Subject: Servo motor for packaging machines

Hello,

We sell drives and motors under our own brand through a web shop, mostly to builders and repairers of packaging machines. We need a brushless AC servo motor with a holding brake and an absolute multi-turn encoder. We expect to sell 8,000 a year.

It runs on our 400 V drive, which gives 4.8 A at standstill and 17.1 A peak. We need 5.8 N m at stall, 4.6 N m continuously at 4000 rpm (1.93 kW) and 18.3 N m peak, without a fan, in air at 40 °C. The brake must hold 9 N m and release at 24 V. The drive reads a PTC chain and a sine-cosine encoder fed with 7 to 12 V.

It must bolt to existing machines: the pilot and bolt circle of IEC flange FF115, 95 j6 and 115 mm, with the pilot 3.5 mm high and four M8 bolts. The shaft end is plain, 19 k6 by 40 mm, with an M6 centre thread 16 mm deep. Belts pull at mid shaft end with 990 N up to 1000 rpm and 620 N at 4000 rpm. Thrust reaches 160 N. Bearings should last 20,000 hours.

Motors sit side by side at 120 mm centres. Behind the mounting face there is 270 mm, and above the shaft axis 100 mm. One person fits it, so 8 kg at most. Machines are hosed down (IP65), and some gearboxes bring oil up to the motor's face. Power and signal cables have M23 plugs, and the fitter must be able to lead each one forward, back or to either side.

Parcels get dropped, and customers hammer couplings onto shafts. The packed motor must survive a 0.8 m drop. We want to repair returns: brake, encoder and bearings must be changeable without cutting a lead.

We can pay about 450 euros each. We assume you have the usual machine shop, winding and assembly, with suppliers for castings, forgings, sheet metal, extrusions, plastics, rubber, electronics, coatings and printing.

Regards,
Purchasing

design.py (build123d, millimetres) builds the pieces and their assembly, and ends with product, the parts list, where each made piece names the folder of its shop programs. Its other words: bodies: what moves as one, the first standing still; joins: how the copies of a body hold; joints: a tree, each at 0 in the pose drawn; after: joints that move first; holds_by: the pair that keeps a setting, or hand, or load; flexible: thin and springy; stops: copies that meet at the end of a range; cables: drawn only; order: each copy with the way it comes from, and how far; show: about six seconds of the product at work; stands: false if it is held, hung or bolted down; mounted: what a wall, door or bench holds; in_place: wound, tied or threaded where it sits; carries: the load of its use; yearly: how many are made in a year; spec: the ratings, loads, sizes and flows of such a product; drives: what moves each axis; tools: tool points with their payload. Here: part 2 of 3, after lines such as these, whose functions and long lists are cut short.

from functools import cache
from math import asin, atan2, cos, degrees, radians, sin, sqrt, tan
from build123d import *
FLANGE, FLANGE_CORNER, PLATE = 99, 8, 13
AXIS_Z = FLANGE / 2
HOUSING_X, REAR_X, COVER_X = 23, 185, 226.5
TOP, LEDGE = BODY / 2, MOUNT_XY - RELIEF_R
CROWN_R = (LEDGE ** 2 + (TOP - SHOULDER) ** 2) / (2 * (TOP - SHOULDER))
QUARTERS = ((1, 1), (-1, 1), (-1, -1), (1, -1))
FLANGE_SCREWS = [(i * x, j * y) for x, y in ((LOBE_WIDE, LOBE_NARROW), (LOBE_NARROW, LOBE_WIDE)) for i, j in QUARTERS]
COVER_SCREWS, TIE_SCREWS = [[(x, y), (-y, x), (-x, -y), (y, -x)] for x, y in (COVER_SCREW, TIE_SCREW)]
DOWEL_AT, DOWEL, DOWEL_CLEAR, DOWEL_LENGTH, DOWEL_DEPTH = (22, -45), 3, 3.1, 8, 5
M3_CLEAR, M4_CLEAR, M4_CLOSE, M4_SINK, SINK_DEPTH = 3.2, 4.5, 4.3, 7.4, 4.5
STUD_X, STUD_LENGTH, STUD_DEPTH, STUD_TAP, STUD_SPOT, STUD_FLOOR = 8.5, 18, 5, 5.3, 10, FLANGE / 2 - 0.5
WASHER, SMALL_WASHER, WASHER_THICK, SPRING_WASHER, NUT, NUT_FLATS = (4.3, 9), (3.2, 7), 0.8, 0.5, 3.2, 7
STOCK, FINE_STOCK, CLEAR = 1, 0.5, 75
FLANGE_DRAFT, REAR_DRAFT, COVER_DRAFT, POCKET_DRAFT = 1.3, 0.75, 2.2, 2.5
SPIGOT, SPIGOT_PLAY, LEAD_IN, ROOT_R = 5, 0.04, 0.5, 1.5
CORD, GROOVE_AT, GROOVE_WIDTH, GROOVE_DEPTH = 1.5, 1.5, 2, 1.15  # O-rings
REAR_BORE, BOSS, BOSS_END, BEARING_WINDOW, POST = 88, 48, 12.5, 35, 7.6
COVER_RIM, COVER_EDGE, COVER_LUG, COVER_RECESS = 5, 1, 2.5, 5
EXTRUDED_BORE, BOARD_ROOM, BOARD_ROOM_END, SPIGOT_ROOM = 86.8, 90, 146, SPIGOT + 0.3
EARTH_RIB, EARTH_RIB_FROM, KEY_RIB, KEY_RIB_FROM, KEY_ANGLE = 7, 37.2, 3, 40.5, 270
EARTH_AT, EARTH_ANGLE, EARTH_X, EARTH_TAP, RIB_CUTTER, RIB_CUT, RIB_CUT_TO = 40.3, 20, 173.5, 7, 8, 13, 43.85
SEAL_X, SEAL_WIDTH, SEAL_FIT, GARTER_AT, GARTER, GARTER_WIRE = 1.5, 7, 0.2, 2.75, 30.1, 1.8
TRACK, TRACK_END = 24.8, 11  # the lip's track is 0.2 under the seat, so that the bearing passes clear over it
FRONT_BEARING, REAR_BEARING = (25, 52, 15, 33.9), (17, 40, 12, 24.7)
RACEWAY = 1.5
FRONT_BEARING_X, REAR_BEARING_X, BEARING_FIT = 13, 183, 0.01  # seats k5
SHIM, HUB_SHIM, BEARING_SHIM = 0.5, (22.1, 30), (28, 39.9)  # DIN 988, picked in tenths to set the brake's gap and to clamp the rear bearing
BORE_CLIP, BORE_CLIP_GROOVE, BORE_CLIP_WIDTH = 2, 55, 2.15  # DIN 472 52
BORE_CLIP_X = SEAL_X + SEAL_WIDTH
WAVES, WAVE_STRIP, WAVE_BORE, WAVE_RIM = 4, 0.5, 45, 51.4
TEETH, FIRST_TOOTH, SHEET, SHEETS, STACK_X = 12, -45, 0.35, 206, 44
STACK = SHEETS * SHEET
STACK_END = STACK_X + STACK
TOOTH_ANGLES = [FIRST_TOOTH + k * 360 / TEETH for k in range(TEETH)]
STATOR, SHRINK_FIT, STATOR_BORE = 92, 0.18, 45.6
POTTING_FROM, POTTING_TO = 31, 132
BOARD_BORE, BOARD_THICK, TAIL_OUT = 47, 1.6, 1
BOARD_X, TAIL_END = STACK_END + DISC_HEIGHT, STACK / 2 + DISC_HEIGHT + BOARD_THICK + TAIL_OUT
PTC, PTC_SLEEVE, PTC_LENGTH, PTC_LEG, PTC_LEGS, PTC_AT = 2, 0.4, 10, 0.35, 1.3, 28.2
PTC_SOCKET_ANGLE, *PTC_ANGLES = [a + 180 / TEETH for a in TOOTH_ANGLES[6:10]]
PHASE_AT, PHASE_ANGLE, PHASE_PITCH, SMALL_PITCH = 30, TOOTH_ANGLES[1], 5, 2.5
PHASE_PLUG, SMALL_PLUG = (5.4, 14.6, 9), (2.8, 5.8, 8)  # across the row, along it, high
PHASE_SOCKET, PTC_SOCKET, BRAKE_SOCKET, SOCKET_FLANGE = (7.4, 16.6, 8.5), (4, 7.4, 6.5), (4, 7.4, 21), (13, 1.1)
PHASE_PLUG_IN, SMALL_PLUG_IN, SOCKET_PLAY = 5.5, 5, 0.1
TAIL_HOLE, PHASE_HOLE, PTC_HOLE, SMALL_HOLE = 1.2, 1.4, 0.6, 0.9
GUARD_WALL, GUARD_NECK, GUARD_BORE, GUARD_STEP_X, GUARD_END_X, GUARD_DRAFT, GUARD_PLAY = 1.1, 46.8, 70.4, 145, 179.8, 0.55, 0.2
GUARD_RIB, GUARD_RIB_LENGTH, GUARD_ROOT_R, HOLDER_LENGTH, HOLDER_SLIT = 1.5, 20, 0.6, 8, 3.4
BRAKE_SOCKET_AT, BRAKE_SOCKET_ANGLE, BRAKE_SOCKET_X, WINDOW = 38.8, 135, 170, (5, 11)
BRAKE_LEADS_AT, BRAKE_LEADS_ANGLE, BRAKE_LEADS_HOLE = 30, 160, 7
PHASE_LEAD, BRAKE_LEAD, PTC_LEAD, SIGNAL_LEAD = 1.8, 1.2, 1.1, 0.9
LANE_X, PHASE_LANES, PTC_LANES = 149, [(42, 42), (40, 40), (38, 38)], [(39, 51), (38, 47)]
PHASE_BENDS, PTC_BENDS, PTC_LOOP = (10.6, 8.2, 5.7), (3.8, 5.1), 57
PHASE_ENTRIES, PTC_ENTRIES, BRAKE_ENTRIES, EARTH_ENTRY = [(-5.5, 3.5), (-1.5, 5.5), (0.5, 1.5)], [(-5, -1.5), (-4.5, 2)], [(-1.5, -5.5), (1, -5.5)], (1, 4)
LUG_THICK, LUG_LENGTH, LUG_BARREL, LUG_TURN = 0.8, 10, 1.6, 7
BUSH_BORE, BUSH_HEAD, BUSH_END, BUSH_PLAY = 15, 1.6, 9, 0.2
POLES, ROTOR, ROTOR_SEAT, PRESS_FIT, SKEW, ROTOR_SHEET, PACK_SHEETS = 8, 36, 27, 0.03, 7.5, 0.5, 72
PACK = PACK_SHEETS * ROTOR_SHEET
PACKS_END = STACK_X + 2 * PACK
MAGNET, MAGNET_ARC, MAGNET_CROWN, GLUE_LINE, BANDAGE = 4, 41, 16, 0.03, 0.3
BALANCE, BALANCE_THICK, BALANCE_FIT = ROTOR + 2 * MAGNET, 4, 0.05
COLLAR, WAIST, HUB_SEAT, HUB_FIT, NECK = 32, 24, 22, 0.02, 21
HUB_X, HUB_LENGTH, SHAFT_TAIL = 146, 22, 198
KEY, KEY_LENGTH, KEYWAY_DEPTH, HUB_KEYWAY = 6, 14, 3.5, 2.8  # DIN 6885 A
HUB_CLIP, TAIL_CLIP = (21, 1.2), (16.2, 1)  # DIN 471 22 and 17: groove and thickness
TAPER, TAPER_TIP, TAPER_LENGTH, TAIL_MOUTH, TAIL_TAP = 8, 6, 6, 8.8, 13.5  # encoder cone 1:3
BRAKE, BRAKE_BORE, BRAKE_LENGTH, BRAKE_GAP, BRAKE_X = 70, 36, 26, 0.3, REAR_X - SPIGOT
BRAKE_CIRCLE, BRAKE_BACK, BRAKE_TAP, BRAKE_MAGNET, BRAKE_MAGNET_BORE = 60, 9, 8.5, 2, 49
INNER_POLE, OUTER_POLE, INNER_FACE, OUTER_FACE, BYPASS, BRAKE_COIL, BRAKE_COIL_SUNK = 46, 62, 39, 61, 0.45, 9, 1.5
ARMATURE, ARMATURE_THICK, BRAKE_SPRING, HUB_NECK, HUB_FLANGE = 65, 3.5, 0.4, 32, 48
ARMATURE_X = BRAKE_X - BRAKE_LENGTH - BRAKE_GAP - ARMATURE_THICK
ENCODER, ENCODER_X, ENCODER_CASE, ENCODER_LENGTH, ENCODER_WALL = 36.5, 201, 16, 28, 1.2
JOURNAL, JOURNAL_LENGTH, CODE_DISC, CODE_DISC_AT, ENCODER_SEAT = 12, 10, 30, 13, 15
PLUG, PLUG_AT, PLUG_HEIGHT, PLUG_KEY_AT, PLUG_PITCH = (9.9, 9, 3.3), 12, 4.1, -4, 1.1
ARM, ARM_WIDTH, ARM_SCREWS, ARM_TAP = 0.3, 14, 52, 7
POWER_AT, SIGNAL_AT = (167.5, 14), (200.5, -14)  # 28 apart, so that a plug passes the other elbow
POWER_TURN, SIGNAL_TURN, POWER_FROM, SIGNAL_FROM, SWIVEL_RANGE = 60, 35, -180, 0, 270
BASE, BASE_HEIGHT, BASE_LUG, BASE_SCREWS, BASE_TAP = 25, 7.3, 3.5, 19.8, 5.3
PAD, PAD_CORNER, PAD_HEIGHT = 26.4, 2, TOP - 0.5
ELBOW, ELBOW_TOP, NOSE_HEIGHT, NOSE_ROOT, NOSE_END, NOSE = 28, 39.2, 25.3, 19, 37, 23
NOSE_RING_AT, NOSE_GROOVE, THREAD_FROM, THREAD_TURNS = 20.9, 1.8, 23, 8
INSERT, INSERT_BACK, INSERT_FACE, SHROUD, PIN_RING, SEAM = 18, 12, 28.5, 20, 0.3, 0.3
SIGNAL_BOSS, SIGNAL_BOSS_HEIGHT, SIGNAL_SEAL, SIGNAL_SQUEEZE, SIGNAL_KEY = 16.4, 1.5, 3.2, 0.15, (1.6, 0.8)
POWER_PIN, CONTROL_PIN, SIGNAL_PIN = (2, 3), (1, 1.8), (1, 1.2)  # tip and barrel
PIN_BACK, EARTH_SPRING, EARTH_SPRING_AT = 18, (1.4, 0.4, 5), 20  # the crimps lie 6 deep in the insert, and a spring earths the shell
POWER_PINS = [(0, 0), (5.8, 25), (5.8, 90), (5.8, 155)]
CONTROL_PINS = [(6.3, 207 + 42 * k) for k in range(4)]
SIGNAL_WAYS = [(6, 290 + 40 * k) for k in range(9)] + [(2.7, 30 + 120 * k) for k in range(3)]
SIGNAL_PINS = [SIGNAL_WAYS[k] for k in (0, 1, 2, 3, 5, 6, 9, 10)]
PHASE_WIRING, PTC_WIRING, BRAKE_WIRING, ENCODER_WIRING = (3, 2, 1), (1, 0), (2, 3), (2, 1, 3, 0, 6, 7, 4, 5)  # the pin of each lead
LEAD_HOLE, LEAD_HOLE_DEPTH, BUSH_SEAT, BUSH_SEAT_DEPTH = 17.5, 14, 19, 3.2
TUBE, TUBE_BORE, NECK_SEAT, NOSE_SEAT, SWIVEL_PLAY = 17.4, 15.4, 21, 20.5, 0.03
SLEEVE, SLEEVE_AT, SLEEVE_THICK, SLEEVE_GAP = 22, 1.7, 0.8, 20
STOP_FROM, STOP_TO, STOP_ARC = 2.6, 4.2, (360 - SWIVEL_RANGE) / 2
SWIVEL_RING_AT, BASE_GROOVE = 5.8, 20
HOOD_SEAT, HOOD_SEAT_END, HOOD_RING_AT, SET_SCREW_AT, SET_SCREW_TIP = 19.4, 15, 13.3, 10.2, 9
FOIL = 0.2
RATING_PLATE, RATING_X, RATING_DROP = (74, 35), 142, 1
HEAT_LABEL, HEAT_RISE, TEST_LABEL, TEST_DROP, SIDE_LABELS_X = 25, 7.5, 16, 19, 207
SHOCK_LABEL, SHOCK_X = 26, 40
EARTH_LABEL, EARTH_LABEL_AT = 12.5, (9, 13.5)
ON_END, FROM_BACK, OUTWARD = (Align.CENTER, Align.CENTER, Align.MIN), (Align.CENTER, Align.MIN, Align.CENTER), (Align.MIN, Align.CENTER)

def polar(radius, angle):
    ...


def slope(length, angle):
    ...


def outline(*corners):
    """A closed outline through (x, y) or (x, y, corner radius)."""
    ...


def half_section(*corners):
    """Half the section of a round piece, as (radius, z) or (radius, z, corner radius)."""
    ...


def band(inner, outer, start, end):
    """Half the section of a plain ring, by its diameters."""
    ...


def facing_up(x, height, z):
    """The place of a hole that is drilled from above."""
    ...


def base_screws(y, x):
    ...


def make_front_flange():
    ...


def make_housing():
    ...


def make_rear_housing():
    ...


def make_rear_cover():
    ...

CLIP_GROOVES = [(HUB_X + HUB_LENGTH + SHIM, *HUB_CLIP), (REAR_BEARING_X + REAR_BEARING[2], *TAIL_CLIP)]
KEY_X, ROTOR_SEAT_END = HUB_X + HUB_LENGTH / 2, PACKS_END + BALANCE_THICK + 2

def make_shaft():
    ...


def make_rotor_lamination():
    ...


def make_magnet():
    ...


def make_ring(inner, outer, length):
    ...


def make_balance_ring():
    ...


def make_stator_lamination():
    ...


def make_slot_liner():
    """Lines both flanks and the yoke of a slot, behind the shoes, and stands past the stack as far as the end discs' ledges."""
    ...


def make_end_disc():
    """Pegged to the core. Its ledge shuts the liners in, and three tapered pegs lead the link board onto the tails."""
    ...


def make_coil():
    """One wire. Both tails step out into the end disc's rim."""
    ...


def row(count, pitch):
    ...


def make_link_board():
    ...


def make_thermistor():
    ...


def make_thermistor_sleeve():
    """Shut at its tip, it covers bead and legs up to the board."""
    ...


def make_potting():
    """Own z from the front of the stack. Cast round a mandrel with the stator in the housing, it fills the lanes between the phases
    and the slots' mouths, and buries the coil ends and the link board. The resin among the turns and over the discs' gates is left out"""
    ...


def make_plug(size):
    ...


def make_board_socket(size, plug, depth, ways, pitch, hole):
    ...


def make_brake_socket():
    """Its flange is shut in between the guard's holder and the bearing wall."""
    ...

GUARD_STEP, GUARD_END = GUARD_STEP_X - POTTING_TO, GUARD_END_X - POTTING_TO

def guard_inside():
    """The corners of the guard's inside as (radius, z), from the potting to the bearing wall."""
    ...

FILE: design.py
def make_lead_guard():
    """Shut in between the potting and the bearing wall. Two ribs straddle the housing's key, and two more centre it."""
    inside, reach, held = guard_inside(), EXTRUDED_BORE / 2 - GUARD_PLAY, GUARD_END - SOCKET_FLANGE[1]
    (front, _), (neck, *_), (bore, *_), (mouth, _) = inside
    outside = [(mouth + GUARD_WALL, GUARD_END), (bore + GUARD_WALL, GUARD_STEP, 1.5), (neck + GUARD_WALL, GUARD_STEP, 0.6), (front + GUARD_WALL, 0)]
    across, along = BRAKE_SOCKET[0] + GUARD_PLAY, BRAKE_SOCKET[1] + GUARD_PLAY
    with BuildPart() as guard:
        revolve(half_section((0, 0), (0, GUARD_END), *outside))
        with BuildSketch(Plane.XY.offset(GUARD_END)):
            with PolarLocations(bore, 2):
                Rectangle(reach - bore, GUARD_RIB, align=OUTWARD)
            with PolarLocations(bore, 1, KEY_ANGLE), Locations(*row(2, KEY_RIB + GUARD_RIB + GUARD_PLAY)):
                Rectangle(reach - bore - 0.8, GUARD_RIB, align=OUTWARD)
        extrude(amount=-GUARD_RIB_LENGTH, taper=GUARD_DRAFT)
        with BuildSketch(Plane.XY.offset(held)):  # the leads are laid in through the slit
            with PolarLocations(BRAKE_SOCKET_AT - 0.5, 1, BRAKE_SOCKET_ANGLE):
                Rectangle(across + 2 * GUARD_RIB + 1, along + 2 * GUARD_RIB)
            with PolarLocations(BRAKE_SOCKET_AT - across / 2, 1, BRAKE_SOCKET_ANGLE):
                Rectangle(across, along, align=OUTWARD, mode=Mode.SUBTRACT)
                Rectangle(2 * across, HOLDER_SLIT, align=OUTWARD, mode=Mode.SUBTRACT)
        extrude(amount=-HOLDER_LENGTH, taper=GUARD_DRAFT)
        skirt = guard.faces().filter_by(GeomType.CONE).sort_by(SortBy.AREA)[-1]
        fillet(skirt.edges().filter_by(GeomType.BSPLINE), GUARD_ROOT_R)  # where ribs and holder meet the wall
        revolve(half_section((0, 0), *inside, (0, GUARD_END)), mode=Mode.SUBTRACT)
    return guard.part


def make_lead_bush():
    """Own z up from the receptacle's seat. It lines the lead hole, its head shut in between the hole's step and the stem."""
    bore, body, head, top = BUSH_BORE / 2, (LEAD_HOLE - BUSH_PLAY) / 2, (BUSH_SEAT - BUSH_PLAY) / 2, BUSH_HEAD - BUSH_SEAT_DEPTH
    with BuildPart() as bush:
        revolve(half_section((bore - 0.1, top), (head, top), (head - 0.03, -BUSH_SEAT_DEPTH), (body, -BUSH_SEAT_DEPTH), (body - 0.08, -BUSH_END, 0.3), (bore, -BUSH_END, 0.7)))
    return bush.part


# ---------------------------------------------------------------- bearings, seals and fasteners

def make_bearing_inner(bore, outside, width, parting):
    with BuildPart() as ring:
        revolve(half_section((bore / 2, 0, 0.6), (parting / 2 - 0.15, 0), (parting / 2 - 0.15, width), (bore / 2, width, 0.6)))
        with Locations((0, 0, width / 2)):
            Torus(parting / 2, RACEWAY)
    return ring.part


def make_bearing_outer(bore, outside, width, parting):
    lip, shield, rim = parting / 2 + 0.15, outside / 2 - 3.2, outside / 2
    with BuildPart() as ring:
        revolve(half_section((lip, 0.3), (shield, 0.3), (shield, 0), (rim, 0, 0.6), (rim, width, 0.6), (shield, width), (shield, width - 0.3), (lip, width - 0.3)))
        with Locations((0, 0, width / 2)):
            Torus(parting / 2, RACEWAY + 0.05, mode=Mode.SUBTRACT)
    return ring.part


def make_shaft_seal():
    """DIN 3760 A, its open side outward."""
    lip, rim = TRACK / 2, (FRONT_BEARING[1] + SEAL_FIT) / 2
    with BuildPart() as seal:
        revolve(half_section((rim - 0.5, 0), (rim, 0.8), (rim, SEAL_WIDTH), (lip + 1, SEAL_WIDTH), (lip + 0.7, 4), (lip - 0.2, 2.4), (lip + 0.8, 1.2), (lip + 3.2, 1.2),
                             (lip + 3.2, 1.7), (lip + 2.6, 2, 0.5), (lip + 2.6, 3.5, 0.5), (lip + 3.4, 4.2), (lip + 3.4, 5.3, 0.4), (rim - 5, 5.3), (rim - 4.5, 4.6), (rim - 2, 4.6, 0.8), (rim - 1.7, 0)))
    return seal.part


def make_o_ring(bore, cord=CORD):
    with BuildPart() as ring:
        Torus((bore + cord) / 2, cord / 2)
    return ring.part


def make_wave_spring():
    """Drawn a little into the bearing that it presses."""
    rise = FRONT_BEARING_X - BORE_CLIP_X - BORE_CLIP - WAVE_STRIP + 0.1
    edges = [Edge.make_spline([(*polar(d / 2, a), rise / 2 * (1 - cos(radians(WAVES * a)))) for a in range(0, 360, 15)], periodic=True) for d in (WAVE_BORE, WAVE_RIM)]
    with BuildPart() as spring:
        add(Solid.extrude(Face.make_surface_from_curves(*edges), (0, 0, WAVE_STRIP)))
    return spring.part


def make_circlip(groove, thick, width, inside=False):
    """DIN 471, or DIN 472 if inside, seated in its groove: widest opposite its gap."""
    way, lug = -1 if inside else 1, width * 0.6
    seat, free_edge = Circle(groove / 2), Pos(-way * width * 0.2, 0) * Circle(groove / 2 + way * width * 0.8)
    outer, inner = (seat, free_edge) if inside else (free_edge, seat)
    eye_angle = degrees(asin((lug + 1.2) / (groove / 2)))
    with BuildPart() as clip:
        with BuildSketch():
            add(outer)
            add(inner, mode=Mode.SUBTRACT)
            with PolarLocations(groove / 2 + way * (lug + 0.3), 2, -eye_angle, 4 * eye_angle):
                Circle(lug)
                Circle(lug * 0.42, mode=Mode.SUBTRACT)
            Rectangle(groove, 2.6, align=(Align.MIN, Align.CENTER), mode=Mode.SUBTRACT)
        extrude(amount=thick)
    return clip.part


def make_key():
    with BuildPart() as key:
        with BuildSketch():
            SlotOverall(KEY_LENGTH, KEY, rotation=90)
        extrude(amount=KEY)
    return key.part


def make_cap_screw(size, length):
    head, key, tip = {3: 5.5, 4: 7}[size], {3: 2.5, 4: 3}[size], size * 0.12
    with BuildPart() as screw:
        revolve(half_section((0, -length), (size / 2 - tip, -length), (size / 2, tip - length), (size / 2, 0), (head / 2, 0), (head / 2, size * 0.9), (head * 0.45, size), (0, size)))
        with BuildSketch(Plane.XY.offset(size)):
            RegularPolygon(key / 2, 6, major_radius=False)
        extrude(amount=-size * 0.55, mode=Mode.SUBTRACT)
    return screw.part


def make_pan_screw(size, length):
    head, height, rim, crown, tip = 2 * size, 3.1, 1.4, 4.9, size * 0.12
    with BuildPart() as screw:
        with BuildSketch(Plane.XZ):
            with BuildLine():
                Polyline((crown / 2, height), (0, height), (0, -length), (size / 2 - tip, -length), (size / 2, tip - length), (size / 2, 0), (head / 2, 0), (head / 2, rim))
                RadiusArc((head / 2, rim), (crown / 2, height), -3)
            make_face()
        revolve()
        with BuildSketch(Plane.XY.offset(height)):  # cross recess
            with PolarLocations(0, 2, angular_range=180):
                Rectangle(size, 0.9)
        extrude(amount=-0.6 * height, mode=Mode.SUBTRACT)
    return screw.part


def make_nut():
    bore, flat, bevel = 2, NUT_FLATS / 2, 0.5
    with BuildPart() as nut:
        with BuildSketch():
            RegularPolygon(flat, 6, major_radius=False)
        extrude(amount=NUT)
        revolve(half_section((bore, 0), (flat, 0), (1.2 * flat, bevel), (1.2 * flat, NUT - bevel), (flat, NUT), (bore, NUT)), mode=Mode.INTERSECT)
    return nut.part


def make_pin(diameter, length, bevel):
    r = diameter / 2
    with BuildPart() as pin:
        revolve(half_section((0, 0), (r - bevel, 0), (r, bevel), (r, length - bevel), (r - bevel, length), (0, length)))
    return pin.part


def make_stud():
    r, bevel = 2, 0.45
    with BuildPart() as stud:
        revolve(half_section((0, -STUD_LENGTH), (r - bevel, -STUD_LENGTH), (r, bevel - STUD_LENGTH), (r, -bevel), (r - bevel, 0), (0, 0)))
    return stud.part


def make_set_screw(size, length):
    with BuildPart() as screw:
        revolve(half_section((0, -length), (size * 0.38, -length), (size / 2, size * 0.12 - length), (size / 2, 0), (0, 0)))
        with BuildSketch():
            RegularPolygon(size / 4, 6, major_radius=False)
        extrude(amount=-0.39 * length, mode=Mode.SUBTRACT)
    return screw.part


def make_earth_lug():
    with BuildPart() as lug:
        with BuildSketch():
            Circle(2.9)
            Rectangle(2.6, LUG_LENGTH, align=(Align.CENTER, Align.MIN))
            Circle(M3_CLEAR / 2, mode=Mode.SUBTRACT)
        extrude(amount=LUG_THICK)
        with Locations(facing_up(0, LUG_LENGTH / 2, LUG_BARREL)):
            Cylinder(LUG_BARREL - 0.1, LUG_LENGTH / 2, align=ON_END)
    return lug.part


# ---------------------------------------------------------------- brake, from its mounting face

def make_brake_inner_pole():
    """Its spigot centres it and clamps the rear bearing's outer ring through a shim."""
    bore, pole, rim, spigot = BRAKE_BORE / 2, INNER_POLE / 2, BRAKE / 2, (REAR_BEARING[1] - SPIGOT_PLAY) / 2
    window, reach = BEARING_WINDOW / 2, REAR_BEARING_X - SHIM - BRAKE_X
    with BuildPart() as body:
        revolve(half_section((bore, 1 - BRAKE_LENGTH), (INNER_FACE / 2, 1 - BRAKE_LENGTH), (INNER_FACE / 2, -BRAKE_LENGTH), (pole, -BRAKE_LENGTH), (pole, -BRAKE_BACK),
                             (rim, -BRAKE_BACK), (rim, -LEAD_IN), (rim - LEAD_IN, 0),
                             (spigot, 0), (spigot, reach - LEAD_IN), (spigot - LEAD_IN, reach), (window, reach), (window, -BRAKE_BACK), (bore, -BRAKE_BACK)))
        with PolarLocations(BRAKE_CIRCLE / 2, 4, 45):
            Hole(2, BRAKE_TAP)
        with PolarLocations(BRAKE_LEADS_AT, 1, BRAKE_LEADS_ANGLE):
            Hole(1.5 * BRAKE_LEAD, BRAKE_BACK)
    return body.part


def make_brake_outer_pole():
    """Its bore leaves the bypass gap round the inner pole."""
    back, rim, wall, bore, sunk = -BRAKE_BACK - BRAKE_MAGNET, BRAKE / 2, OUTER_POLE / 2, INNER_POLE / 2 + BYPASS, BRAKE_COIL_SUNK - BRAKE_LENGTH
    with BuildPart() as pole:
        revolve(half_section((bore, back), (rim, back), (rim, rim - ARMATURE / 2 - BRAKE_LENGTH), (ARMATURE / 2, -BRAKE_LENGTH), (OUTER_FACE / 2, -BRAKE_LENGTH),
                             (OUTER_FACE / 2, sunk), (wall, sunk), (wall, sunk + BRAKE_COIL), (bore, sunk + BRAKE_COIL)))
    return pole.part


def make_brake_hub():
    bore, neck, flange = HUB_SEAT / 2, HUB_NECK / 2, ARMATURE_X - BRAKE_SPRING - HUB_X
    with BuildPart() as hub:
        revolve(half_section((bore + LEAD_IN, 0), (neck, 0), (HUB_FLANGE / 2, flange / 2), (HUB_FLANGE / 2, flange), (neck, flange), (neck, HUB_LENGTH), (bore, HUB_LENGTH), (bore, LEAD_IN)))
        with BuildSketch():
            Rectangle(KEY + 0.03, bore + HUB_KEYWAY, align=(Align.CENTER, Align.MIN))
        extrude(amount=HUB_LENGTH, mode=Mode.SUBTRACT)
    return hub.part


# ---------------------------------------------------------------- encoder, from its front face

def make_encoder_case():
    bore, rim = JOURNAL / 2 + 0.05, ENCODER / 2
    with BuildPart() as case:
        revolve(half_section((bore, 0), (rim, 0), (rim, ENCODER_CASE), (rim - 2, ENCODER_CASE), (rim - 2, JOURNAL_LENGTH), (bore, JOURNAL_LENGTH)))
    return case.part


def make_encoder_shaft():
    """Cone, hollow shaft and code disc."""
    tail, cone, bore, journal, play = SHAFT_TAIL - ENCODER_X, TAPER_LENGTH - 1, M3_CLEAR / 2, JOURNAL / 2, 0.05
    tip, end = (TAPER - (TAPER - TAPER_TIP) * cone / TAPER_LENGTH) / 2, ENCODER_LENGTH - 6
    with BuildPart() as shaft:
        revolve(half_section((bore, tail - cone), (tip, tail - cone), (TAPER / 2, tail), (TAPER / 2, tail + 1), (journal + 1, tail + 1), (journal + 1, -play),
                             (journal, -play), (journal, JOURNAL_LENGTH + play), (journal + 2, JOURNAL_LENGTH + play), (journal + 2, CODE_DISC_AT),
                             (CODE_DISC / 2, CODE_DISC_AT), (CODE_DISC / 2, CODE_DISC_AT + 1), (journal - 1, CODE_DISC_AT + 1), (journal - 1, end),
                             (3, end), (3, ENCODER_SEAT), (bore, ENCODER_SEAT)))
    return shaft.part


def make_encoder_board():
    """Three chips and the keyed socket."""
    width, _, height = PLUG
    with BuildPart() as board:
        revolve(band(JOURNAL, ENCODER - 2 * ENCODER_WALL, 0, BOARD_THICK))
        with Locations((0, 0, BOARD_THICK)):
            with PolarLocations(11.3, 3, 190, 240):
                Box(6, 6, 1.4, align=ON_END)
            with Locations((0, PLUG_AT + 0.5)):
                Box(width + 2.1, 6, 2 * (PLUG_HEIGHT - BOARD_THICK), align=ON_END)
        with Locations((0, PLUG_AT, PLUG_HEIGHT)):
            Box(width + 0.1, 4, height + 0.1, align=FROM_BACK, mode=Mode.SUBTRACT)
            with Locations((PLUG_KEY_AT, 0, height / 2)):
                Box(1, 4, 2, align=FROM_BACK, mode=Mode.SUBTRACT)
    return board.part


def make_encoder_plug():
    _, length, height = PLUG
    with BuildPart() as plug:
        Box(*PLUG, align=FROM_BACK)
        with Locations((PLUG_KEY_AT, 0, height / 2)):
            Box(0.9, length, 1.4, align=FROM_BACK)
    return plug.part


def make_encoder_cap():
    rim, height, wall, key_hole = ENCODER / 2, ENCODER_LENGTH - ENCODER_CASE, ENCODER_WALL, 3.5
    with BuildPart() as cap:
        revolve(half_section((rim - wall, 0), (rim, 0), (rim, height, 2), (key_hole, height), (key_hole, height - wall), (rim - wall, height - wall, 1)))
        with Locations((0, rim, 0)):
            Box(PLUG[0] + 2.5, 8, PLUG_HEIGHT + 3, align=ON_END, mode=Mode.SUBTRACT)
    return cap.part


def make_torque_arm():
    root, foot, knee, tip = ENCODER / 2 - 4, REAR_X + BOSS_END - ENCODER_X, ENCODER / 2 + 1.5, ARM_SCREWS / 2 + 4
    strip = [(root, 0), (knee + ARM, 0), (knee + ARM, foot + ARM), (tip, foot + ARM), (tip, foot), (knee, foot), (knee, -ARM), (root, -ARM)]
    with BuildPart() as arm:
        revolve(band(JOURNAL + 8, ENCODER, -ARM, 0))
        for side in (1, -1):
            extrude(half_section(*[(side * r, z) for r, z in strip]), amount=ARM_WIDTH / 2, both=True)
        with BuildSketch(Plane.XY.offset(foot)):
            with GridLocations(ARM_SCREWS, 1, 2, 1):
                SlotOverall(8, M3_CLEAR + 0.1, rotation=90)
        extrude(amount=ARM, mode=Mode.SUBTRACT)
    return arm.part


# ---------------------------------------------------------------- receptacles: z up from the seat, the nose along x

NOSE_AXIS = Plane.YZ.shift_origin((0, 0, NOSE_HEIGHT))


def stop_block(inner, outer, end):
    with BuildPart() as block:
        revolve(Rot(0, 0, -STOP_ARC / 2) * band(inner, outer, STOP_FROM, end), revolution_arc=STOP_ARC)
    return block.part


def make_receptacle_base():
    tube, neck = TUBE / 2 + SWIVEL_PLAY, NECK_SEAT / 2 + SWIVEL_PLAY
    with BuildPart() as base:
        with BuildSketch():
            RectangleRounded(BASE, BASE, PAD_CORNER)
        extrude(amount=BASE_HEIGHT)
        chamfer(base.edges().group_by(Axis.Z)[-1], 0.4)
        revolve(half_section((0, 0), (tube, 0), (tube, SLEEVE_AT), (neck, SLEEVE_AT), (neck, BASE_HEIGHT), (0, BASE_HEIGHT)), mode=Mode.SUBTRACT)
        revolve(band(0, SLEEVE + 1, SLEEVE_AT, SLEEVE_AT + SLEEVE_THICK), mode=Mode.SUBTRACT)
        revolve(band(BASE_GROOVE, BASE_GROOVE + 2 * GROOVE_WIDTH, 0, GROOVE_DEPTH), mode=Mode.SUBTRACT)
        add(stop_block(TUBE + 0.3, NECK_SEAT + 0.2, STOP_TO - 0.1), rotation=(0, 0, STOP_ARC))
        with GridLocations(BASE_SCREWS, BASE_SCREWS, 2, 2):
            Hole(M3_CLEAR / 2, BASE_HEIGHT)
        with BuildSketch(Plane.XY.offset(BASE_LUG)):
            with GridLocations(BASE_SCREWS + 3, BASE_SCREWS + 3, 2, 2):
                RectangleRounded(9, 9, 3)
        extrude(amount=BASE_HEIGHT, mode=Mode.SUBTRACT)
    return base.part


def make_friction_sleeve():
    """Slit, so that it springs over the stem."""
    with BuildPart() as sleeve:
        revolve(band(TUBE - 0.8, SLEEVE, 0, SLEEVE_THICK), revolution_arc=360 - SLEEVE_GAP)
    return sleeve.part


# along the nose: place, width, underside, top, upper and lower corner radius
ELBOW_ROWS = [(0, ELBOW, 8.5, ELBOW_TOP, 2.5, 6), (7, 27.8, 8.7, ELBOW_TOP, 5, 8), (14, 27, 10.3, 38.8, 10, 12), (NOSE_ROOT, 26, NOSE_HEIGHT - 13, NOSE_HEIGHT + 13, 12.8, 12.8)]


SET_SCREW_SEAT = Location((-SET_SCREW_TIP, 0, SET_SCREW_AT), (0, -90, 0))


def make_receptacle_stem():
    """Nowhere wider than its neck, so that the base's screws drop straight in."""
    bore, tube, neck, spigot, shoulder = TUBE_BORE / 2, TUBE / 2, NECK_SEAT / 2, HOOD_SEAT / 2, BASE_HEIGHT + 0.1
    with BuildPart() as stem:
        revolve(half_section((bore + 0.3, -1.2), (tube - 0.4, -1.2), (tube, 0), (tube, STOP_TO), (neck, STOP_TO), (neck, shoulder), (spigot, shoulder),
                             (spigot, HOOD_SEAT_END - 0.4), (spigot - 0.4, HOOD_SEAT_END), (bore, HOOD_SEAT_END), (bore, -0.5)))
        revolve(band(TUBE - 0.6, SLEEVE, SLEEVE_AT, SLEEVE_AT + SLEEVE_THICK), mode=Mode.SUBTRACT)
        for seat, middle in ((NECK_SEAT, SWIVEL_RING_AT), (HOOD_SEAT, HOOD_RING_AT)):
            revolve(band(seat - 2 * GROOVE_DEPTH, SLEEVE, middle - GROOVE_WIDTH / 2, middle + GROOVE_WIDTH / 2), mode=Mode.SUBTRACT)
        add(stop_block(TUBE - 0.5, NECK_SEAT - 0.3, STOP_TO))
        with Locations(SET_SCREW_SEAT):
            Cylinder(M3_CLEAR / 2, CORD, align=ON_END, mode=Mode.SUBTRACT)
    return stem.part


def hood_seam():
    """The joint of the hood's two halves runs down the sides and forward under the nose."""
    with BuildPart() as seam:
        for way, mode in ((1, Mode.ADD), (-1, Mode.SUBTRACT)):
            gap = way * SEAM / 2
            extrude(half_section((-20, gap), (20, gap), (20, 10 + gap), (-4 + gap, 12 + gap, 9 - gap), (-6.5 + gap, 36.5 + gap), (-20, 36.5 + gap)), amount=20, both=True, mode=mode)
        revolve(half_section((0, -1), (11, -1), (11.2, 10), (13.4, 14.5), (13.4, ELBOW_TOP), (0, ELBOW_TOP)), mode=Mode.SUBTRACT)
    return seam.part


def make_receptacle_hood():
    """A barrel about the swivel that flows into the nose's collar. Its two halves are drawn as one"""
    _, width, under, top, upper, lower = ELBOW_ROWS[0]
    foot = BASE_HEIGHT + 0.1
    with BuildPart() as hood:
        loft([Plane.YZ.offset(x) * outline((-w / 2, z0, r0), (w / 2, z0, r0), (w / 2, z1, r1), (-w / 2, z1, r1)) for x, w, z0, z1, r1, r0 in ELBOW_ROWS])
        revolve(Rot(0, 0, 90) * half_section((0, under), (width / 2, under, lower), (width / 2, top, upper), (0, top)), revolution_arc=180)
        revolve(half_section((0, foot), (11.3, foot), (12, 12), (0, 12)))
        seat, bore = HOOD_SEAT / 2 + SWIVEL_PLAY, TUBE_BORE / 2
        revolve(half_section((0, foot), (seat + 0.4, foot), (seat, foot + 0.8), (seat, HOOD_SEAT_END), (bore, HOOD_SEAT_END), (bore, NOSE_HEIGHT), (0, NOSE_HEIGHT)), mode=Mode.SUBTRACT)
        with Locations((0, 0, NOSE_HEIGHT)):
            Sphere(NOSE_SEAT / 2 + 0.35, mode=Mode.SUBTRACT)
        with Locations(NOSE_AXIS):
            Cylinder(NOSE_SEAT / 2, NOSE_ROOT, align=ON_END, mode=Mode.SUBTRACT)
        add(hood_seam(), mode=Mode.SUBTRACT)
        with Locations(SET_SCREW_SEAT):
            Cylinder(1.5, ELBOW / 2 - SET_SCREW_TIP, align=ON_END, mode=Mode.SUBTRACT)
        with BuildSketch(Plane.XY.offset(ELBOW_TOP - 1)):
            with PolarLocations(ELBOW / 2 - 0.6, 2, 140, 160):
                RectangleRounded(4.4, 4.6, 1)
        extrude(amount=2, mode=Mode.SUBTRACT)
        extrude(Plane.XY.offset(ELBOW_TOP - 1.5) * outline((6, -4), (15.5, 0), (6, 4)), amount=1.75, dir=(0, 0, 1))
    return hood.part


def make_receptacle_nose():
    """Own z along the nose. The M23 x 1 thread lies between the O-ring groove and the plain mouth; its turns are rings"""
    r, root, bore, mouth, step = NOSE / 2, NOSE / 2 - 0.55, INSERT / 2, SHROUD / 2, INSERT_FACE - 1
    back, groove_from, groove_to = INSERT_BACK - 2, NOSE_RING_AT - NOSE_GROOVE / 2, NOSE_RING_AT + NOSE_GROOVE / 2
    thread = [point for k in range(THREAD_TURNS + 1) for point in ((r, THREAD_FROM + k), (root, THREAD_FROM + k + 0.5))]
    with BuildPart() as nose:
        revolve(half_section((bore, back), (NOSE_SEAT / 2, back), (NOSE_SEAT / 2, NOSE_ROOT), (r + 0.6, NOSE_ROOT), (r + 0.6, groove_from), (r - 0.9, groove_from),
                             (r - 0.9, groove_to), (r, groove_to), *thread, (root, NOSE_END - 0.3), (root - 0.3, NOSE_END), (mouth + 0.1, NOSE_END),
                             (mouth, NOSE_END - 0.3), (mouth, step), (bore, step)))
    return nose.part


def make_signal_nose():
    """With a key for the plug at the top of its mouth."""
    width, height = SIGNAL_KEY
    start = INSERT_FACE - 1 + SIGNAL_SEAL
    with BuildPart() as nose:
        add(make_receptacle_nose())
        with Locations((0, SHROUD / 2 - height / 2 + 0.1, start)):
            Box(width, height + 0.2, NOSE_END - 0.3 - start, align=ON_END)
    return nose.part


def make_earth_spring():
    """From the earth pin's barrel, between two control pins, to the bore of the nose."""
    width, thick, leaf = EARTH_SPRING
    with BuildPart() as spring:
        revolve(band(POWER_PIN[1], INSERT, EARTH_SPRING_AT, EARTH_SPRING_AT + thick))
        revolve(band(INSERT - 2 * thick, INSERT, EARTH_SPRING_AT, EARTH_SPRING_AT + leaf))
        Box(width, INSERT, 2 * NOSE_END, align=(Align.CENTER, Align.MAX, Align.CENTER), mode=Mode.INTERSECT)
    return spring.part


def make_power_insert():
    """With a shroud round the pins, two keys for the plug, and a ring groove round each pin."""
    bore, step, rim = INSERT / 2, INSERT_FACE - 1, NOSE_END - 0.8
    with BuildPart() as insert:
        revolve(half_section((0, INSERT_BACK), (bore, INSERT_BACK), (bore, step), (SHROUD / 2, step), (SHROUD / 2, rim), (bore + 0.3, rim), (bore + 0.2, INSERT_FACE), (0, INSERT_FACE)))
        for ways, (_, barrel) in ((POWER_PINS, POWER_PIN), (CONTROL_PINS, CONTROL_PIN)):
            with Locations(*[polar(*way) for way in ways]):
                Hole(barrel / 2, NOSE_END)
            with BuildSketch(Plane.XY.offset(INSERT_FACE)), Locations(*[polar(*way) for way in ways]):
                Circle(barrel / 2 + 3 * PIN_RING)
                Circle(barrel / 2 + 2 * PIN_RING, mode=Mode.SUBTRACT)
            extrude(amount=-PIN_RING, mode=Mode.SUBTRACT)
        with Locations((0, 0, INSERT_FACE)), PolarLocations(bore, 2, 58, 128):
            Box(1.2, 4, rim - INSERT_FACE - 0.3, align=ON_END)
        add(make_earth_spring(), mode=Mode.SUBTRACT)
    return insert.part


def make_signal_insert():
    bore, step, boss = INSERT / 2, INSERT_FACE - 1, SIGNAL_BOSS / 2
    face = step + SIGNAL_BOSS_HEIGHT
    with BuildPart() as insert:
        revolve(half_section((0, INSERT_BACK), (bore, INSERT_BACK), (bore, step), (boss, step), (boss, face), (0, face)))
        with Locations((0, boss, face)):
            Box(2, 1.6, 2, mode=Mode.SUBTRACT)
        with Locations(*[polar(*way) for way in SIGNAL_WAYS]):
            Hole(SIGNAL_PIN[1] / 2, NOSE_END)
    return insert.part


def make_signal_seal():
    """Its foot is squeezed between the insert's boss and the nose, and its collar takes the plug."""
    foot, collar, rim = SIGNAL_BOSS / 2 - SIGNAL_SQUEEZE, INSERT / 2 - 0.2, SHROUD / 2 + SIGNAL_SQUEEZE
    with BuildPart() as seal:
        revolve(half_section((foot, 0), (rim, 0), (rim, SIGNAL_SEAL), (collar, SIGNAL_SEAL), (collar, SIGNAL_BOSS_HEIGHT), (foot, SIGNAL_BOSS_HEIGHT)))
    return seal.part


def make_contact(tip, barrel):
    end = NOSE_END - 2
    with BuildPart() as contact:
        revolve(half_section((0, PIN_BACK), (barrel / 2, PIN_BACK), (barrel / 2, INSERT_FACE + 0.6), (tip / 2, INSERT_FACE + 1), (tip / 2, end, tip * 0.4), (0, end)))
    return contact.part

# ---------------------------------------------------------------- labels, left blank

def on_crown(shape):
    """A label of this outline, bent to the crowned side."""
    with BuildPart() as label:
        extrude(shape, amount=5, both=True)
        with BuildSketch(Plane.YZ):
            with Locations((0, -CROWN_R)):
                Circle(CROWN_R + FOIL)
                Circle(CROWN_R, mode=Mode.SUBTRACT)
        extrude(amount=50, both=True, mode=Mode.INTERSECT)
    return label.part


def rating_outline():
    return [(i * RATING_PLATE[0] / 2, j * RATING_PLATE[1] / 2, 2) for i, j in QUARTERS]


def heat_outline():
    return [(*polar(HEAT_LABEL / sqrt(3), a), 1.5) for a in (90, 210, 330)]


def shock_outline():
    return [(*polar(SHOCK_LABEL / 2 / cos(radians(22.5)), 22.5 + 45 * k), 0.5) for k in range(8)]


def make_rating_plate():
    return on_crown(outline(*rating_outline()))


def make_heat_label():
    return on_crown(outline(*heat_outline()))


def make_test_label():
    return on_crown(Circle(TEST_LABEL / 2))


def make_shock_label():
    with BuildPart() as label:
        extrude(outline(*shock_outline()), amount=FOIL)
    return label.part


def make_earth_label():
    with BuildPart() as label:
        Cylinder(EARTH_LABEL / 2, FOIL, align=ON_END)
    return label.part


# ---------------------------------------------------------------- places

def station(x, turn=0, flipped=False):
    """On the shaft's axis at x, turned about it; flipped pieces face the other way."""
    return Pos(x, 0, AXIS_Z) * Plane.YZ.location * Rot(0, 0, turn) * Rot(180 * flipped, 0, 0)


def on_face(x, spot, flipped=False):
    """Beside the axis, for screws and dowels; flipped ones go in from the front."""
    return Pos(0, *spot) * station(x, 0, flipped)


def on_side(x, rise, draft=0):
    """On the crown of the near side."""
    sunk = slope(x - REAR_X + STOCK, draft)
    return Pos(x, CROWN_R - TOP + sunk, AXIS_Z) * Rot(0, 0, draft) * Rot(90 - degrees(asin(rise / CROWN_R)), 0, 0) * Pos(0, 0, CROWN_R)


def seat(at, turn):
    """On a receptacle's pad; turn 0 points at the shaft end, 90 at the near side."""
    return Pos(*at, AXIS_Z + PAD_HEIGHT) * Rot(0, 0, 180 + turn)


POWER, SIGNAL = seat(POWER_AT, POWER_TURN), seat(SIGNAL_AT, SIGNAL_TURN)
BASES = [seat(POWER_AT, POWER_FROM - 90), seat(SIGNAL_AT, SIGNAL_FROM - 90)]
ELBOWS = [POWER, SIGNAL]
NOSES = [place * NOSE_AXIS.location for place in ELBOWS]
STUD_SEAT = Pos(STUD_X, 0, AXIS_Z + STUD_FLOOR)
GROOVE_MIDDLE = GROOVE_AT + GROOVE_WIDTH / 2
PACKS = [(STACK_X, 90 - SKEW / 2, False), (STACK_X + PACK, 90 + SKEW / 2, True)]
ARM_X = REAR_X + BOSS_END + ARM
EARTH_SEAT = station(EARTH_X, EARTH_ANGLE) * Pos(EARTH_AT, 0) * Rot(0, 0, LUG_TURN)
PHASE_SEAT = station(BOARD_X + BOARD_THICK, PHASE_ANGLE) * Pos(PHASE_AT, 0)
PTC_SEAT = station(BOARD_X + BOARD_THICK, PTC_SOCKET_ANGLE) * Pos(PTC_AT, 0)
BRAKE_SEAT = station(BRAKE_SOCKET_X, BRAKE_SOCKET_ANGLE) * Pos(BRAKE_SOCKET_AT, 0)
PHASE_PLUGGED = PHASE_SEAT * Pos(0, 0, PHASE_SOCKET[2] - PHASE_PLUG_IN)
PTC_PLUGGED, BRAKE_PLUGGED = [place * Pos(0, 0, size[2] - SMALL_PLUG_IN) for place, size in ((PTC_SEAT, PTC_SOCKET), (BRAKE_SEAT, BRAKE_SOCKET))]
LOWER_NUT = WASHER_THICK
UPPER_WASHER = LOWER_NUT + NUT
UPPER_NUT = UPPER_WASHER + WASHER_THICK + SPRING_WASHER

if __name__ == "__main__":
    stator_lamination, rotor_lamination, magnet, balance_ring = make_stator_lamination(), make_rotor_lamination(), make_magnet(), make_balance_ring()
    liner, end_disc, coil, thermistor, thermistor_sleeve = make_slot_liner(), make_end_disc(), make_coil(), make_thermistor(), make_thermistor_sleeve()
    small_plug, set_screw, hood_o_ring = make_plug(SMALL_PLUG), make_set_screw(3, 3), make_o_ring(HOOD_SEAT - 2.9)
    base, stem, hood = make_receptacle_base(), make_receptacle_stem(), make_receptacle_hood()
    power_pin, control_pin, signal_pin = make_contact(*POWER_PIN), make_contact(*CONTROL_PIN), make_contact(*SIGNAL_PIN)
    flange_screw, tie_screw, brake_screw, cover_screw = make_cap_screw(4, 30), make_cap_screw(4, 45), make_cap_screw(4, 12), make_pan_screw(4, 10)
    base_screw, small_screw, nut, washer = make_cap_screw(3, 8), make_cap_screw(3, 6), make_nut(), make_ring(*WASHER, WASHER_THICK)
    rear_o_ring, base_o_ring, swivel_o_ring, nose_o_ring = [make_o_ring(bore) for bore in (REAR_BORE - 2 * CORD, BASE_GROOVE + 0.5, NECK_SEAT - 2.9, NOSE - 2)]
    dowel, sleeve, bush, hub_shim = make_pin(DOWEL, DOWEL_LENGTH, 0.3), make_friction_sleeve(), make_lead_bush(), make_ring(*HUB_SHIM, SHIM)
    assembly = Compound(children=[
        station(HOUSING_X) * make_housing(),  # Housing-1
        station(0) * make_front_flange(),  # Front flange-1
        station(REAR_X) * make_rear_housing(),  # Rear housing-1
        station(COVER_X) * make_rear_cover(),  # Rear cover-1
        *[station(STACK_X + k * SHEET, FIRST_TOOTH) * stator_lamination for k in range(SHEETS)],  # Stator lamination
        *[station(STACK_X + STACK / 2, a) * liner for a in TOOTH_ANGLES],  # Slot liner
        *[station(x, FIRST_TOOTH, x == STACK_X) * end_disc for x in (STACK_X, STACK_END)],  # End disc
        *[station(STACK_X + STACK / 2, a) * coil for a in TOOTH_ANGLES],  # Coil
        *[station(STACK_END, a) * Pos(PTC_AT, 0) * thermistor for a in PTC_ANGLES],  # Thermistor
        *[station(STACK_END, a) * Pos(PTC_AT, 0) * thermistor_sleeve for a in PTC_ANGLES],  # Thermistor sleeve
        station(BOARD_X) * make_link_board(),  # Link board-1
        station(STACK_X) * make_potting(),  # Potting-1
        PHASE_SEAT * make_board_socket(PHASE_SOCKET, PHASE_PLUG, PHASE_PLUG_IN, 3, PHASE_PITCH, PHASE_HOLE),  # Phase socket-1
        PTC_SEAT * make_board_socket(PTC_SOCKET, SMALL_PLUG, SMALL_PLUG_IN, 2, SMALL_PITCH, SMALL_HOLE),  # Thermistor socket-1
        BRAKE_SEAT * make_brake_socket(),  # Brake socket-1
        PHASE_PLUGGED * make_plug(PHASE_PLUG),  # Phase plug-1
        *[place * small_plug for place in (PTC_PLUGGED, BRAKE_PLUGGED)],  # Small plug
        station(POTTING_TO) * make_lead_guard(),  # Lead guard-1
        station(0) * make_shaft(),  # Shaft-1
        *[station(x + (k + over) * ROTOR_SHEET, turn, over) * rotor_lamination for x, turn, over in PACKS for k in range(PACK_SHEETS)],  # Rotor lamination
        *[station(x, turn + k * 360 / POLES) * magnet for x, turn, _ in PACKS for k in range(POLES)],  # Magnet
        station(STACK_X - BALANCE_THICK) * make_ring(BALANCE, BALANCE + 2 * BANDAGE, 2 * (PACK + BALANCE_THICK)),  # Bandage-1
        *[station(x, 0, x == STACK_X) * balance_ring for x in (STACK_X, PACKS_END)],  # Balance ring
        station(FRONT_BEARING_X) * make_bearing_inner(*FRONT_BEARING),  # Front bearing inner-1
        station(FRONT_BEARING_X) * make_bearing_outer(*FRONT_BEARING),  # Front bearing outer-1
        station(REAR_BEARING_X) * make_bearing_inner(*REAR_BEARING),  # Rear bearing inner-1
        station(REAR_BEARING_X) * make_bearing_outer(*REAR_BEARING),  # Rear bearing outer-1
        station(BORE_CLIP_X + BORE_CLIP, 45) * make_wave_spring(),  # Wave spring-1
        station(BORE_CLIP_X, 90) * make_circlip(BORE_CLIP_GROOVE, BORE_CLIP, 4.7, inside=True),  # Bore circlip-1
        station(CLIP_GROOVES[0][0], 270) * make_circlip(*HUB_CLIP, 2.8),  # Hub circlip-1
        station(CLIP_GROOVES[1][0], 90) * make_circlip(*TAIL_CLIP, 2.3),  # Bearing circlip-1
        *[station(x) * hub_shim for x in (HUB_X - SHIM, HUB_X + HUB_LENGTH)],  # Hub shim
        station(REAR_BEARING_X - SHIM) * make_ring(*BEARING_SHIM, SHIM),  # Bearing shim-1
        station(SEAL_X) * make_shaft_seal(),  # Shaft seal-1
        station(SEAL_X + GARTER_AT) * make_o_ring(GARTER, GARTER_WIRE),  # Garter spring-1
        station(HOUSING_X + GROOVE_MIDDLE) * make_o_ring(STATOR - 2 * CORD),  # Flange O-ring-1
        *[station(x - GROOVE_MIDDLE) * rear_o_ring for x in (REAR_X, COVER_X)],  # Rear O-ring
        station(BRAKE_X) * make_brake_inner_pole(),  # Brake inner pole-1
        station(BRAKE_X - BRAKE_BACK - BRAKE_MAGNET) * make_ring(BRAKE_MAGNET_BORE, BRAKE - 1, BRAKE_MAGNET),  # Brake magnet-1
        station(BRAKE_X) * make_brake_outer_pole(),  # Brake outer pole-1
        station(BRAKE_X - BRAKE_LENGTH + BRAKE_COIL_SUNK) * make_ring(INNER_POLE, OUTER_POLE, BRAKE_COIL),  # Brake coil-1
        station(HUB_X) * make_brake_hub(),  # Brake hub-1
        station(ARMATURE_X - BRAKE_SPRING) * make_ring(BRAKE_BORE + 2, ARMATURE - 3, BRAKE_SPRING),  # Brake spring-1
        station(ARMATURE_X) * make_ring(BRAKE_BORE, ARMATURE, ARMATURE_THICK),  # Brake armature-1
        station(0) * facing_up(0, HUB_SEAT / 2 - KEYWAY_DEPTH, KEY_X) * make_key(),  # Key-1
        station(ENCODER_X) * make_encoder_case(),  # Encoder case-1
        station(ENCODER_X) * make_encoder_shaft(),  # Encoder shaft-1
        station(ENCODER_X + ENCODER_CASE) * make_encoder_board(),  # Encoder board-1
        station(ENCODER_X + ENCODER_CASE) * make_encoder_cap(),  # Encoder cap-1
        station(ENCODER_X) * make_torque_arm(),  # Torque arm-1
        on_face(ENCODER_X + ENCODER_CASE + PLUG_HEIGHT, (0, PLUG_AT)) * make_encoder_plug(),  # Encoder plug-1
        station(ENCODER_X + ENCODER_SEAT) * make_cap_screw(3, 30),  # Encoder screw-1
        *[on_face(ARM_X, (y, 0)) * small_screw for y in (ARM_SCREWS / 2, -ARM_SCREWS / 2)],  # Small screw
        EARTH_SEAT * Pos(0, 0, LUG_THICK + SPRING_WASHER) * small_screw,  # Small screw-3
        EARTH_SEAT * Pos(0, 0, LUG_THICK) * make_ring(*SMALL_WASHER, SPRING_WASHER),  # Lug washer-1
        EARTH_SEAT * make_earth_lug(),  # Earth lug-1
        *[on_face(SINK_DEPTH, spot, True) * flange_screw for spot in FLANGE_SCREWS],  # Flange screw
        *[on_face(COVER_X - SINK_DEPTH, spot) * tie_screw for spot in TIE_SCREWS],  # Tie screw
        *[on_face(COVER_X + COVER_LUG, spot) * cover_screw for spot in COVER_SCREWS],  # Cover screw
        *[on_face(REAR_X, polar(BRAKE_CIRCLE / 2, 45 + 90 * k)) * brake_screw for k in range(4)],  # Brake screw
        *[on_face(x, DOWEL_AT) * dowel for x in (HOUSING_X + DOWEL_DEPTH - DOWEL_LENGTH, REAR_X - DOWEL_DEPTH)],  # Dowel
        *[place * bush for place in BASES],  # Lead bush
        *[place * base for place in BASES],  # Receptacle base
        *[place * Pos(0, 0, SLEEVE_AT) * sleeve for place in BASES],  # Friction sleeve
        *[place * Pos(0, 0, GROOVE_DEPTH / 2) * base_o_ring for place in BASES],  # Base O-ring
        *[place * stem for place in ELBOWS],  # Receptacle stem
        *[place * Pos(0, 0, SWIVEL_RING_AT) * swivel_o_ring for place in ELBOWS],  # Swivel O-ring
        *[place * Pos(0, 0, HOOD_RING_AT) * hood_o_ring for place in ELBOWS],  # Hood O-ring
        *[place * hood for place in ELBOWS],  # Receptacle hood
        *[place * SET_SCREW_SEAT * Pos(0, 0, 3) * set_screw for place in ELBOWS],  # Hood screw
        NOSES[0] * make_receptacle_nose(),  # Receptacle nose-1
        NOSES[1] * make_signal_nose(),  # Signal nose-1
        *[place * Pos(0, 0, NOSE_RING_AT) * nose_o_ring for place in NOSES],  # Nose O-ring
        NOSES[0] * make_power_insert(),  # Power insert-1
        NOSES[0] * make_earth_spring(),  # Earth spring-1
        *[NOSES[0] * Pos(*polar(*way)) * power_pin for way in POWER_PINS],  # Power pin
        *[NOSES[0] * Pos(*polar(*way)) * control_pin for way in CONTROL_PINS],  # Control pin
        NOSES[1] * make_signal_insert(),  # Signal insert-1
        NOSES[1] * Pos(0, 0, INSERT_FACE - 1) * make_signal_seal(),  # Signal seal-1
        *[NOSES[1] * Pos(*polar(*way)) * signal_pin for way in SIGNAL_PINS],  # Signal pin
        *[Pos(x, y, AXIS_Z + PAD_HEIGHT + BASE_LUG) * base_screw for at in (POWER_AT, SIGNAL_AT) for x, y in base_screws(*at)],  # Base screw
        STUD_SEAT * Pos(0, 0, STUD_LENGTH - STUD_DEPTH) * make_stud(),  # Earth stud-1
        *[STUD_SEAT * Pos(0, 0, z) * washer for z in (0, UPPER_WASHER)],  # Earth washer
        STUD_SEAT * Pos(0, 0, UPPER_NUT - SPRING_WASHER) * make_ring(*WASHER, SPRING_WASHER),  # Spring washer-1
        *[STUD_SEAT * Pos(0, 0, z) * nut for z in (LOWER_NUT, UPPER_NUT)],  # Earth nut
        on_side(RATING_X, -RATING_DROP) * make_rating_plate(),  # Rating plate-1
        on_side(SIDE_LABELS_X, HEAT_RISE, REAR_DRAFT) * make_heat_label(),  # Heat label-1
        on_side(SIDE_LABELS_X, -TEST_DROP, REAR_DRAFT) * make_test_label(),  # Test label-1
        Pos(SHOCK_X, 0, AXIS_Z + TOP) * make_shock_label(),  # Shock label-1
        Pos(*EARTH_LABEL_AT, FLANGE - slope(PLATE - EARTH_LABEL_AT[0], FLANGE_DRAFT)) * Rot(0, -FLANGE_DRAFT, 0) * make_earth_label(),  # Earth label-1
    ])


def copies(piece, count, first=1):
    return [f"{piece}-{k}" for k in range(first, first + count)]


def put(names, way, travel):
    return {"put": [names] if isinstance(names, str) else names, "from": way, "travel": travel}


def waypoint(body, place, point, heading):
    """A point of a lead and its heading there, both given in the frame of place."""
    at = (place * Pos(*point)).position
    return [body, [round(v, 2) for v in at], [round(v, 3) for v in ((place * Pos(*point) * Pos(*heading)).position - at).normalized()]]


def up_the_elbow(body, place, way):
    """From the foot of a receptacle's stem to the crimp barrel of one contact."""
    across, high = polar(*way)
    foot = (-0.75 * high, 0.8 * across)
    return [waypoint("frame", place, (*foot, -1), (0, 0, 1)), waypoint(body, place, (*foot, 12), (0, 0, 1)),
            *[waypoint(body, place, (x, across, NOSE_HEIGHT + high), (1, 0, 0)) for x in (INSERT_BACK, PIN_BACK)]]


def lead(d, finish, start, bends, rest):
    """An insulated wire that sweeps through the places in bends, on its way from start to the waypoints in rest."""
    places = [Vector(start[1]), *bends, Vector(rest[0][1])]
    between = [waypoint("frame", Pos(), b, (b - a).normalized() + (c - b).normalized()) for a, b, c in zip(places, places[1:], places[2:])]
    return {"d": d, "finish": finish + " plastic", "through": [start, *between, *rest]}


def bush_mouth(at, entry=(0, 0)):
    return Vector(*at, AXIS_Z + PAD_HEIGHT - BUSH_END) + Vector(entry)


def round_the_axis(x, radius, angle, way):
    return waypoint("frame", station(x, angle), (radius, 0, 0), (0, way, 0))


def along_the_guard(x, lane):
    return waypoint("frame", station(x), (*polar(*lane), 0), (0, 0, 1))


def power_lead(d, colour, first, entry, way):
    """Through the waypoints in first and the lead bush to a contact of the power receptacle."""
    run = lead(d, colour, first[-1], [bush_mouth(POWER_AT, entry)], up_the_elbow("power elbow", POWER, way))
    return {**run, "through": first[:-1] + run["through"]}


def phase_lead(k, colour):
    """Out of the side of its plug, in a loop round the guard's neck, and along its lane."""
    bend, lane = PHASE_BENDS[k], PHASE_LANES[k]
    centre = Vector(PHASE_PLUG[0] / 2, row(3, PHASE_PITCH)[k][1] + bend, PHASE_PLUG[2] - PHASE_LEAD)
    out = [waypoint("frame", PHASE_PLUGGED * Pos(centre) * Rot(0, 0, a), (0, -bend, 0), (1, 0, 0)) for a in (0, 40, 80)]
    loop = round_the_axis(out[0][1][0], Vector(PHASE_AT + centre.X, centre.Y).length + bend, lane[1] - 34.5, 1)
    return power_lead(PHASE_LEAD, colour, [*out, loop, along_the_guard(LANE_X, lane)], PHASE_ENTRIES[k], POWER_PINS[PHASE_WIRING[k]])


def thermistor_lead(k):
    """Out of the top of its plug, and round the guard's neck the other way."""
    bend, lane = PTC_BENDS[k], PTC_LANES[k]
    centre = Pos(0, row(2, SMALL_PITCH)[k][1] - bend, SMALL_PLUG[2])
    out = [waypoint("frame", PTC_PLUGGED * centre * Rot(a, 0, 0), (0, bend, 0), (0, 0, 1)) for a in (0, 45, 90)]
    loop = round_the_axis(out[-1][1][0], lane[0], lane[1] + PTC_LOOP, -1)
    return power_lead(PTC_LEAD, "white", [*out, loop, along_the_guard(LANE_X, lane)], PTC_ENTRIES[k], CONTROL_PINS[PTC_WIRING[k]])


def earth_lead():
    start = waypoint("frame", EARTH_SEAT, (0, LUG_LENGTH, LUG_BARREL), (0, 1, 0))
    return power_lead(PHASE_LEAD, "green-yellow", [start, round_the_axis(EARTH_X, BRAKE_SOCKET_AT, 49, 1)], EARTH_ENTRY, POWER_PINS[0])


def brake_feed(k, colour):
    """From the back of the brake's socket, in a loop over the guard, to the power receptacle."""
    start = waypoint("frame", BRAKE_SEAT, (*row(2, SMALL_PITCH)[1 - k], 0), (0, 0, -1))
    loop = [round_the_axis(BRAKE_SOCKET_X - back + SMALL_PITCH * k, BRAKE_SOCKET_AT - 0.8, angle, -1) for back, angle in ((9, BRAKE_SOCKET_ANGLE - 14), (4.5, 90))]
    return power_lead(BRAKE_LEAD, colour, [start, *loop], BRAKE_ENTRIES[k], CONTROL_PINS[BRAKE_WIRING[k]])


def brake_lead(k, colour):
    """From the brake's back, through the bearing wall, to its plug in the encoder chamber."""
    hole, spot = station(BRAKE_X, BRAKE_LEADS_ANGLE) * Pos(BRAKE_LEADS_AT, 0), row(2, BRAKE_LEAD + 0.2)[k]
    end = waypoint("frame", BRAKE_PLUGGED, (*row(2, SMALL_PITCH)[1 - k], SMALL_PLUG[2]), (0, 0, -1))
    rise = waypoint("frame", hole, (*spot, end[1][0] - BRAKE_X), (0, 0, 1))
    over = (Vector(rise[1]) + Vector(end[1])) / 2 + Vector(7 + 2 * k, 0, 0)
    run = lead(BRAKE_LEAD, colour, rise, [over], [end])
    return {**run, "through": [waypoint("frame", hole, (*spot, 0), (0, 0, 1)), *run["through"]]}


def encoder_lead(k, colour):
    start = waypoint("frame", station(ENCODER_X + ENCODER_CASE), (PLUG_PITCH * (k - 3.5), PLUG_AT + PLUG[1], PLUG_HEIGHT), (0, 1, 0))
    rest = up_the_elbow("signal elbow", SIGNAL, SIGNAL_PINS[ENCODER_WIRING[k]])
    return lead(SIGNAL_LEAD, colour, start, [bush_mouth(rest[0][1][:2])], rest)


FRONT, REAR, UP, NEAR = [-1, 0, 0], [1, 0, 0], [0, 0, 1], [0, -1, 0]
STATOR_SHEETS, ROTOR_SHEETS = copies("Stator lamination", SHEETS), copies("Rotor lamination", 2 * PACK_SHEETS)
LINERS, COILS, MAGNETS = copies("Slot liner", TEETH), copies("Coil", TEETH), copies("Magnet", 2 * POLES)
BRAKE_FIELD = ["Brake inner pole-1", "Brake magnet-1", "Brake outer pole-1", "Brake coil-1"]
BRAKE_ROTOR = ["Brake hub-1", "Brake spring-1", "Brake armature-1"]
ENCODER_PARTS = ["Encoder case-1", "Encoder shaft-1", "Encoder board-1", "Encoder cap-1", "Torque arm-1"]
STEMS = [[f"{piece}-{k}" for piece in ("Receptacle stem", "Swivel O-ring", "Hood O-ring")] for k in (1, 2)]
FEET = [[f"{piece}-{k}" for piece in ("Receptacle base", "Friction sleeve", "Base O-ring")] for k in (1, 2)]
POWER_HOOD = ["Receptacle hood-1", "Receptacle nose-1", "Nose O-ring-1", "Power insert-1", "Earth spring-1", *copies("Power pin", 4), *copies("Control pin", 4)]
SIGNAL_HOOD = ["Receptacle hood-2", "Signal nose-1", "Nose O-ring-2", "Signal insert-1", "Signal seal-1", *copies("Signal pin", 8)]

BLACK = "#1b1e25 paint"
FIELD = "permanent magnet holding brake 9 N m 24 V 18 W, field body"
ARMATURE_SET = "brake armature with flat spring and hub, 9 N m"
ENCODER_UNIT = "optical multi-turn sine-cosine encoder 36 mm, 7 to 12 V, for 120 C"
SWIVEL = "M23 angled receptacle, swivel base with friction sleeve"
RECEPTACLE = "M23 angled receptacle, hood with insert and contacts, 630 V 30 A"
THERMISTOR = "PTC thermistor DIN 44081, 130 C, in a double PTFE sleeve, reinforced insulation 6 kV"
SEAL_UNIT = "radial shaft seal DIN 3760 A 25x52x7 FKM"

product = {
    "name": "AC servo motor, 100 mm frame, 5.8 N m, with holding brake",
    "yearly": 8000,
    "pieces": {
        "Front flange": {"folder": "front_flange", "material": "aluminium A356", "finish": "aluminium"},  # bare in front; its sides are painted black like the body
        "Housing": {"folder": "housing", "material": "aluminium 6063-T6", "finish": BLACK},
        "Rear housing": {"folder": "rear_housing", "material": "aluminium A356", "finish": BLACK},
        "Rear cover": {"folder": "rear_cover", "material": "aluminium A380", "finish": BLACK},
        "Shaft": {"folder": "shaft", "material": "steel C45", "finish": "steel"},
        "Stator lamination": {"folder": "stator_lamination", "material": "electrical steel M270-35A", "finish": "steel"},
        "Rotor lamination": {"folder": "rotor_lamination", "material": "electrical steel M400-50A", "finish": "steel"},
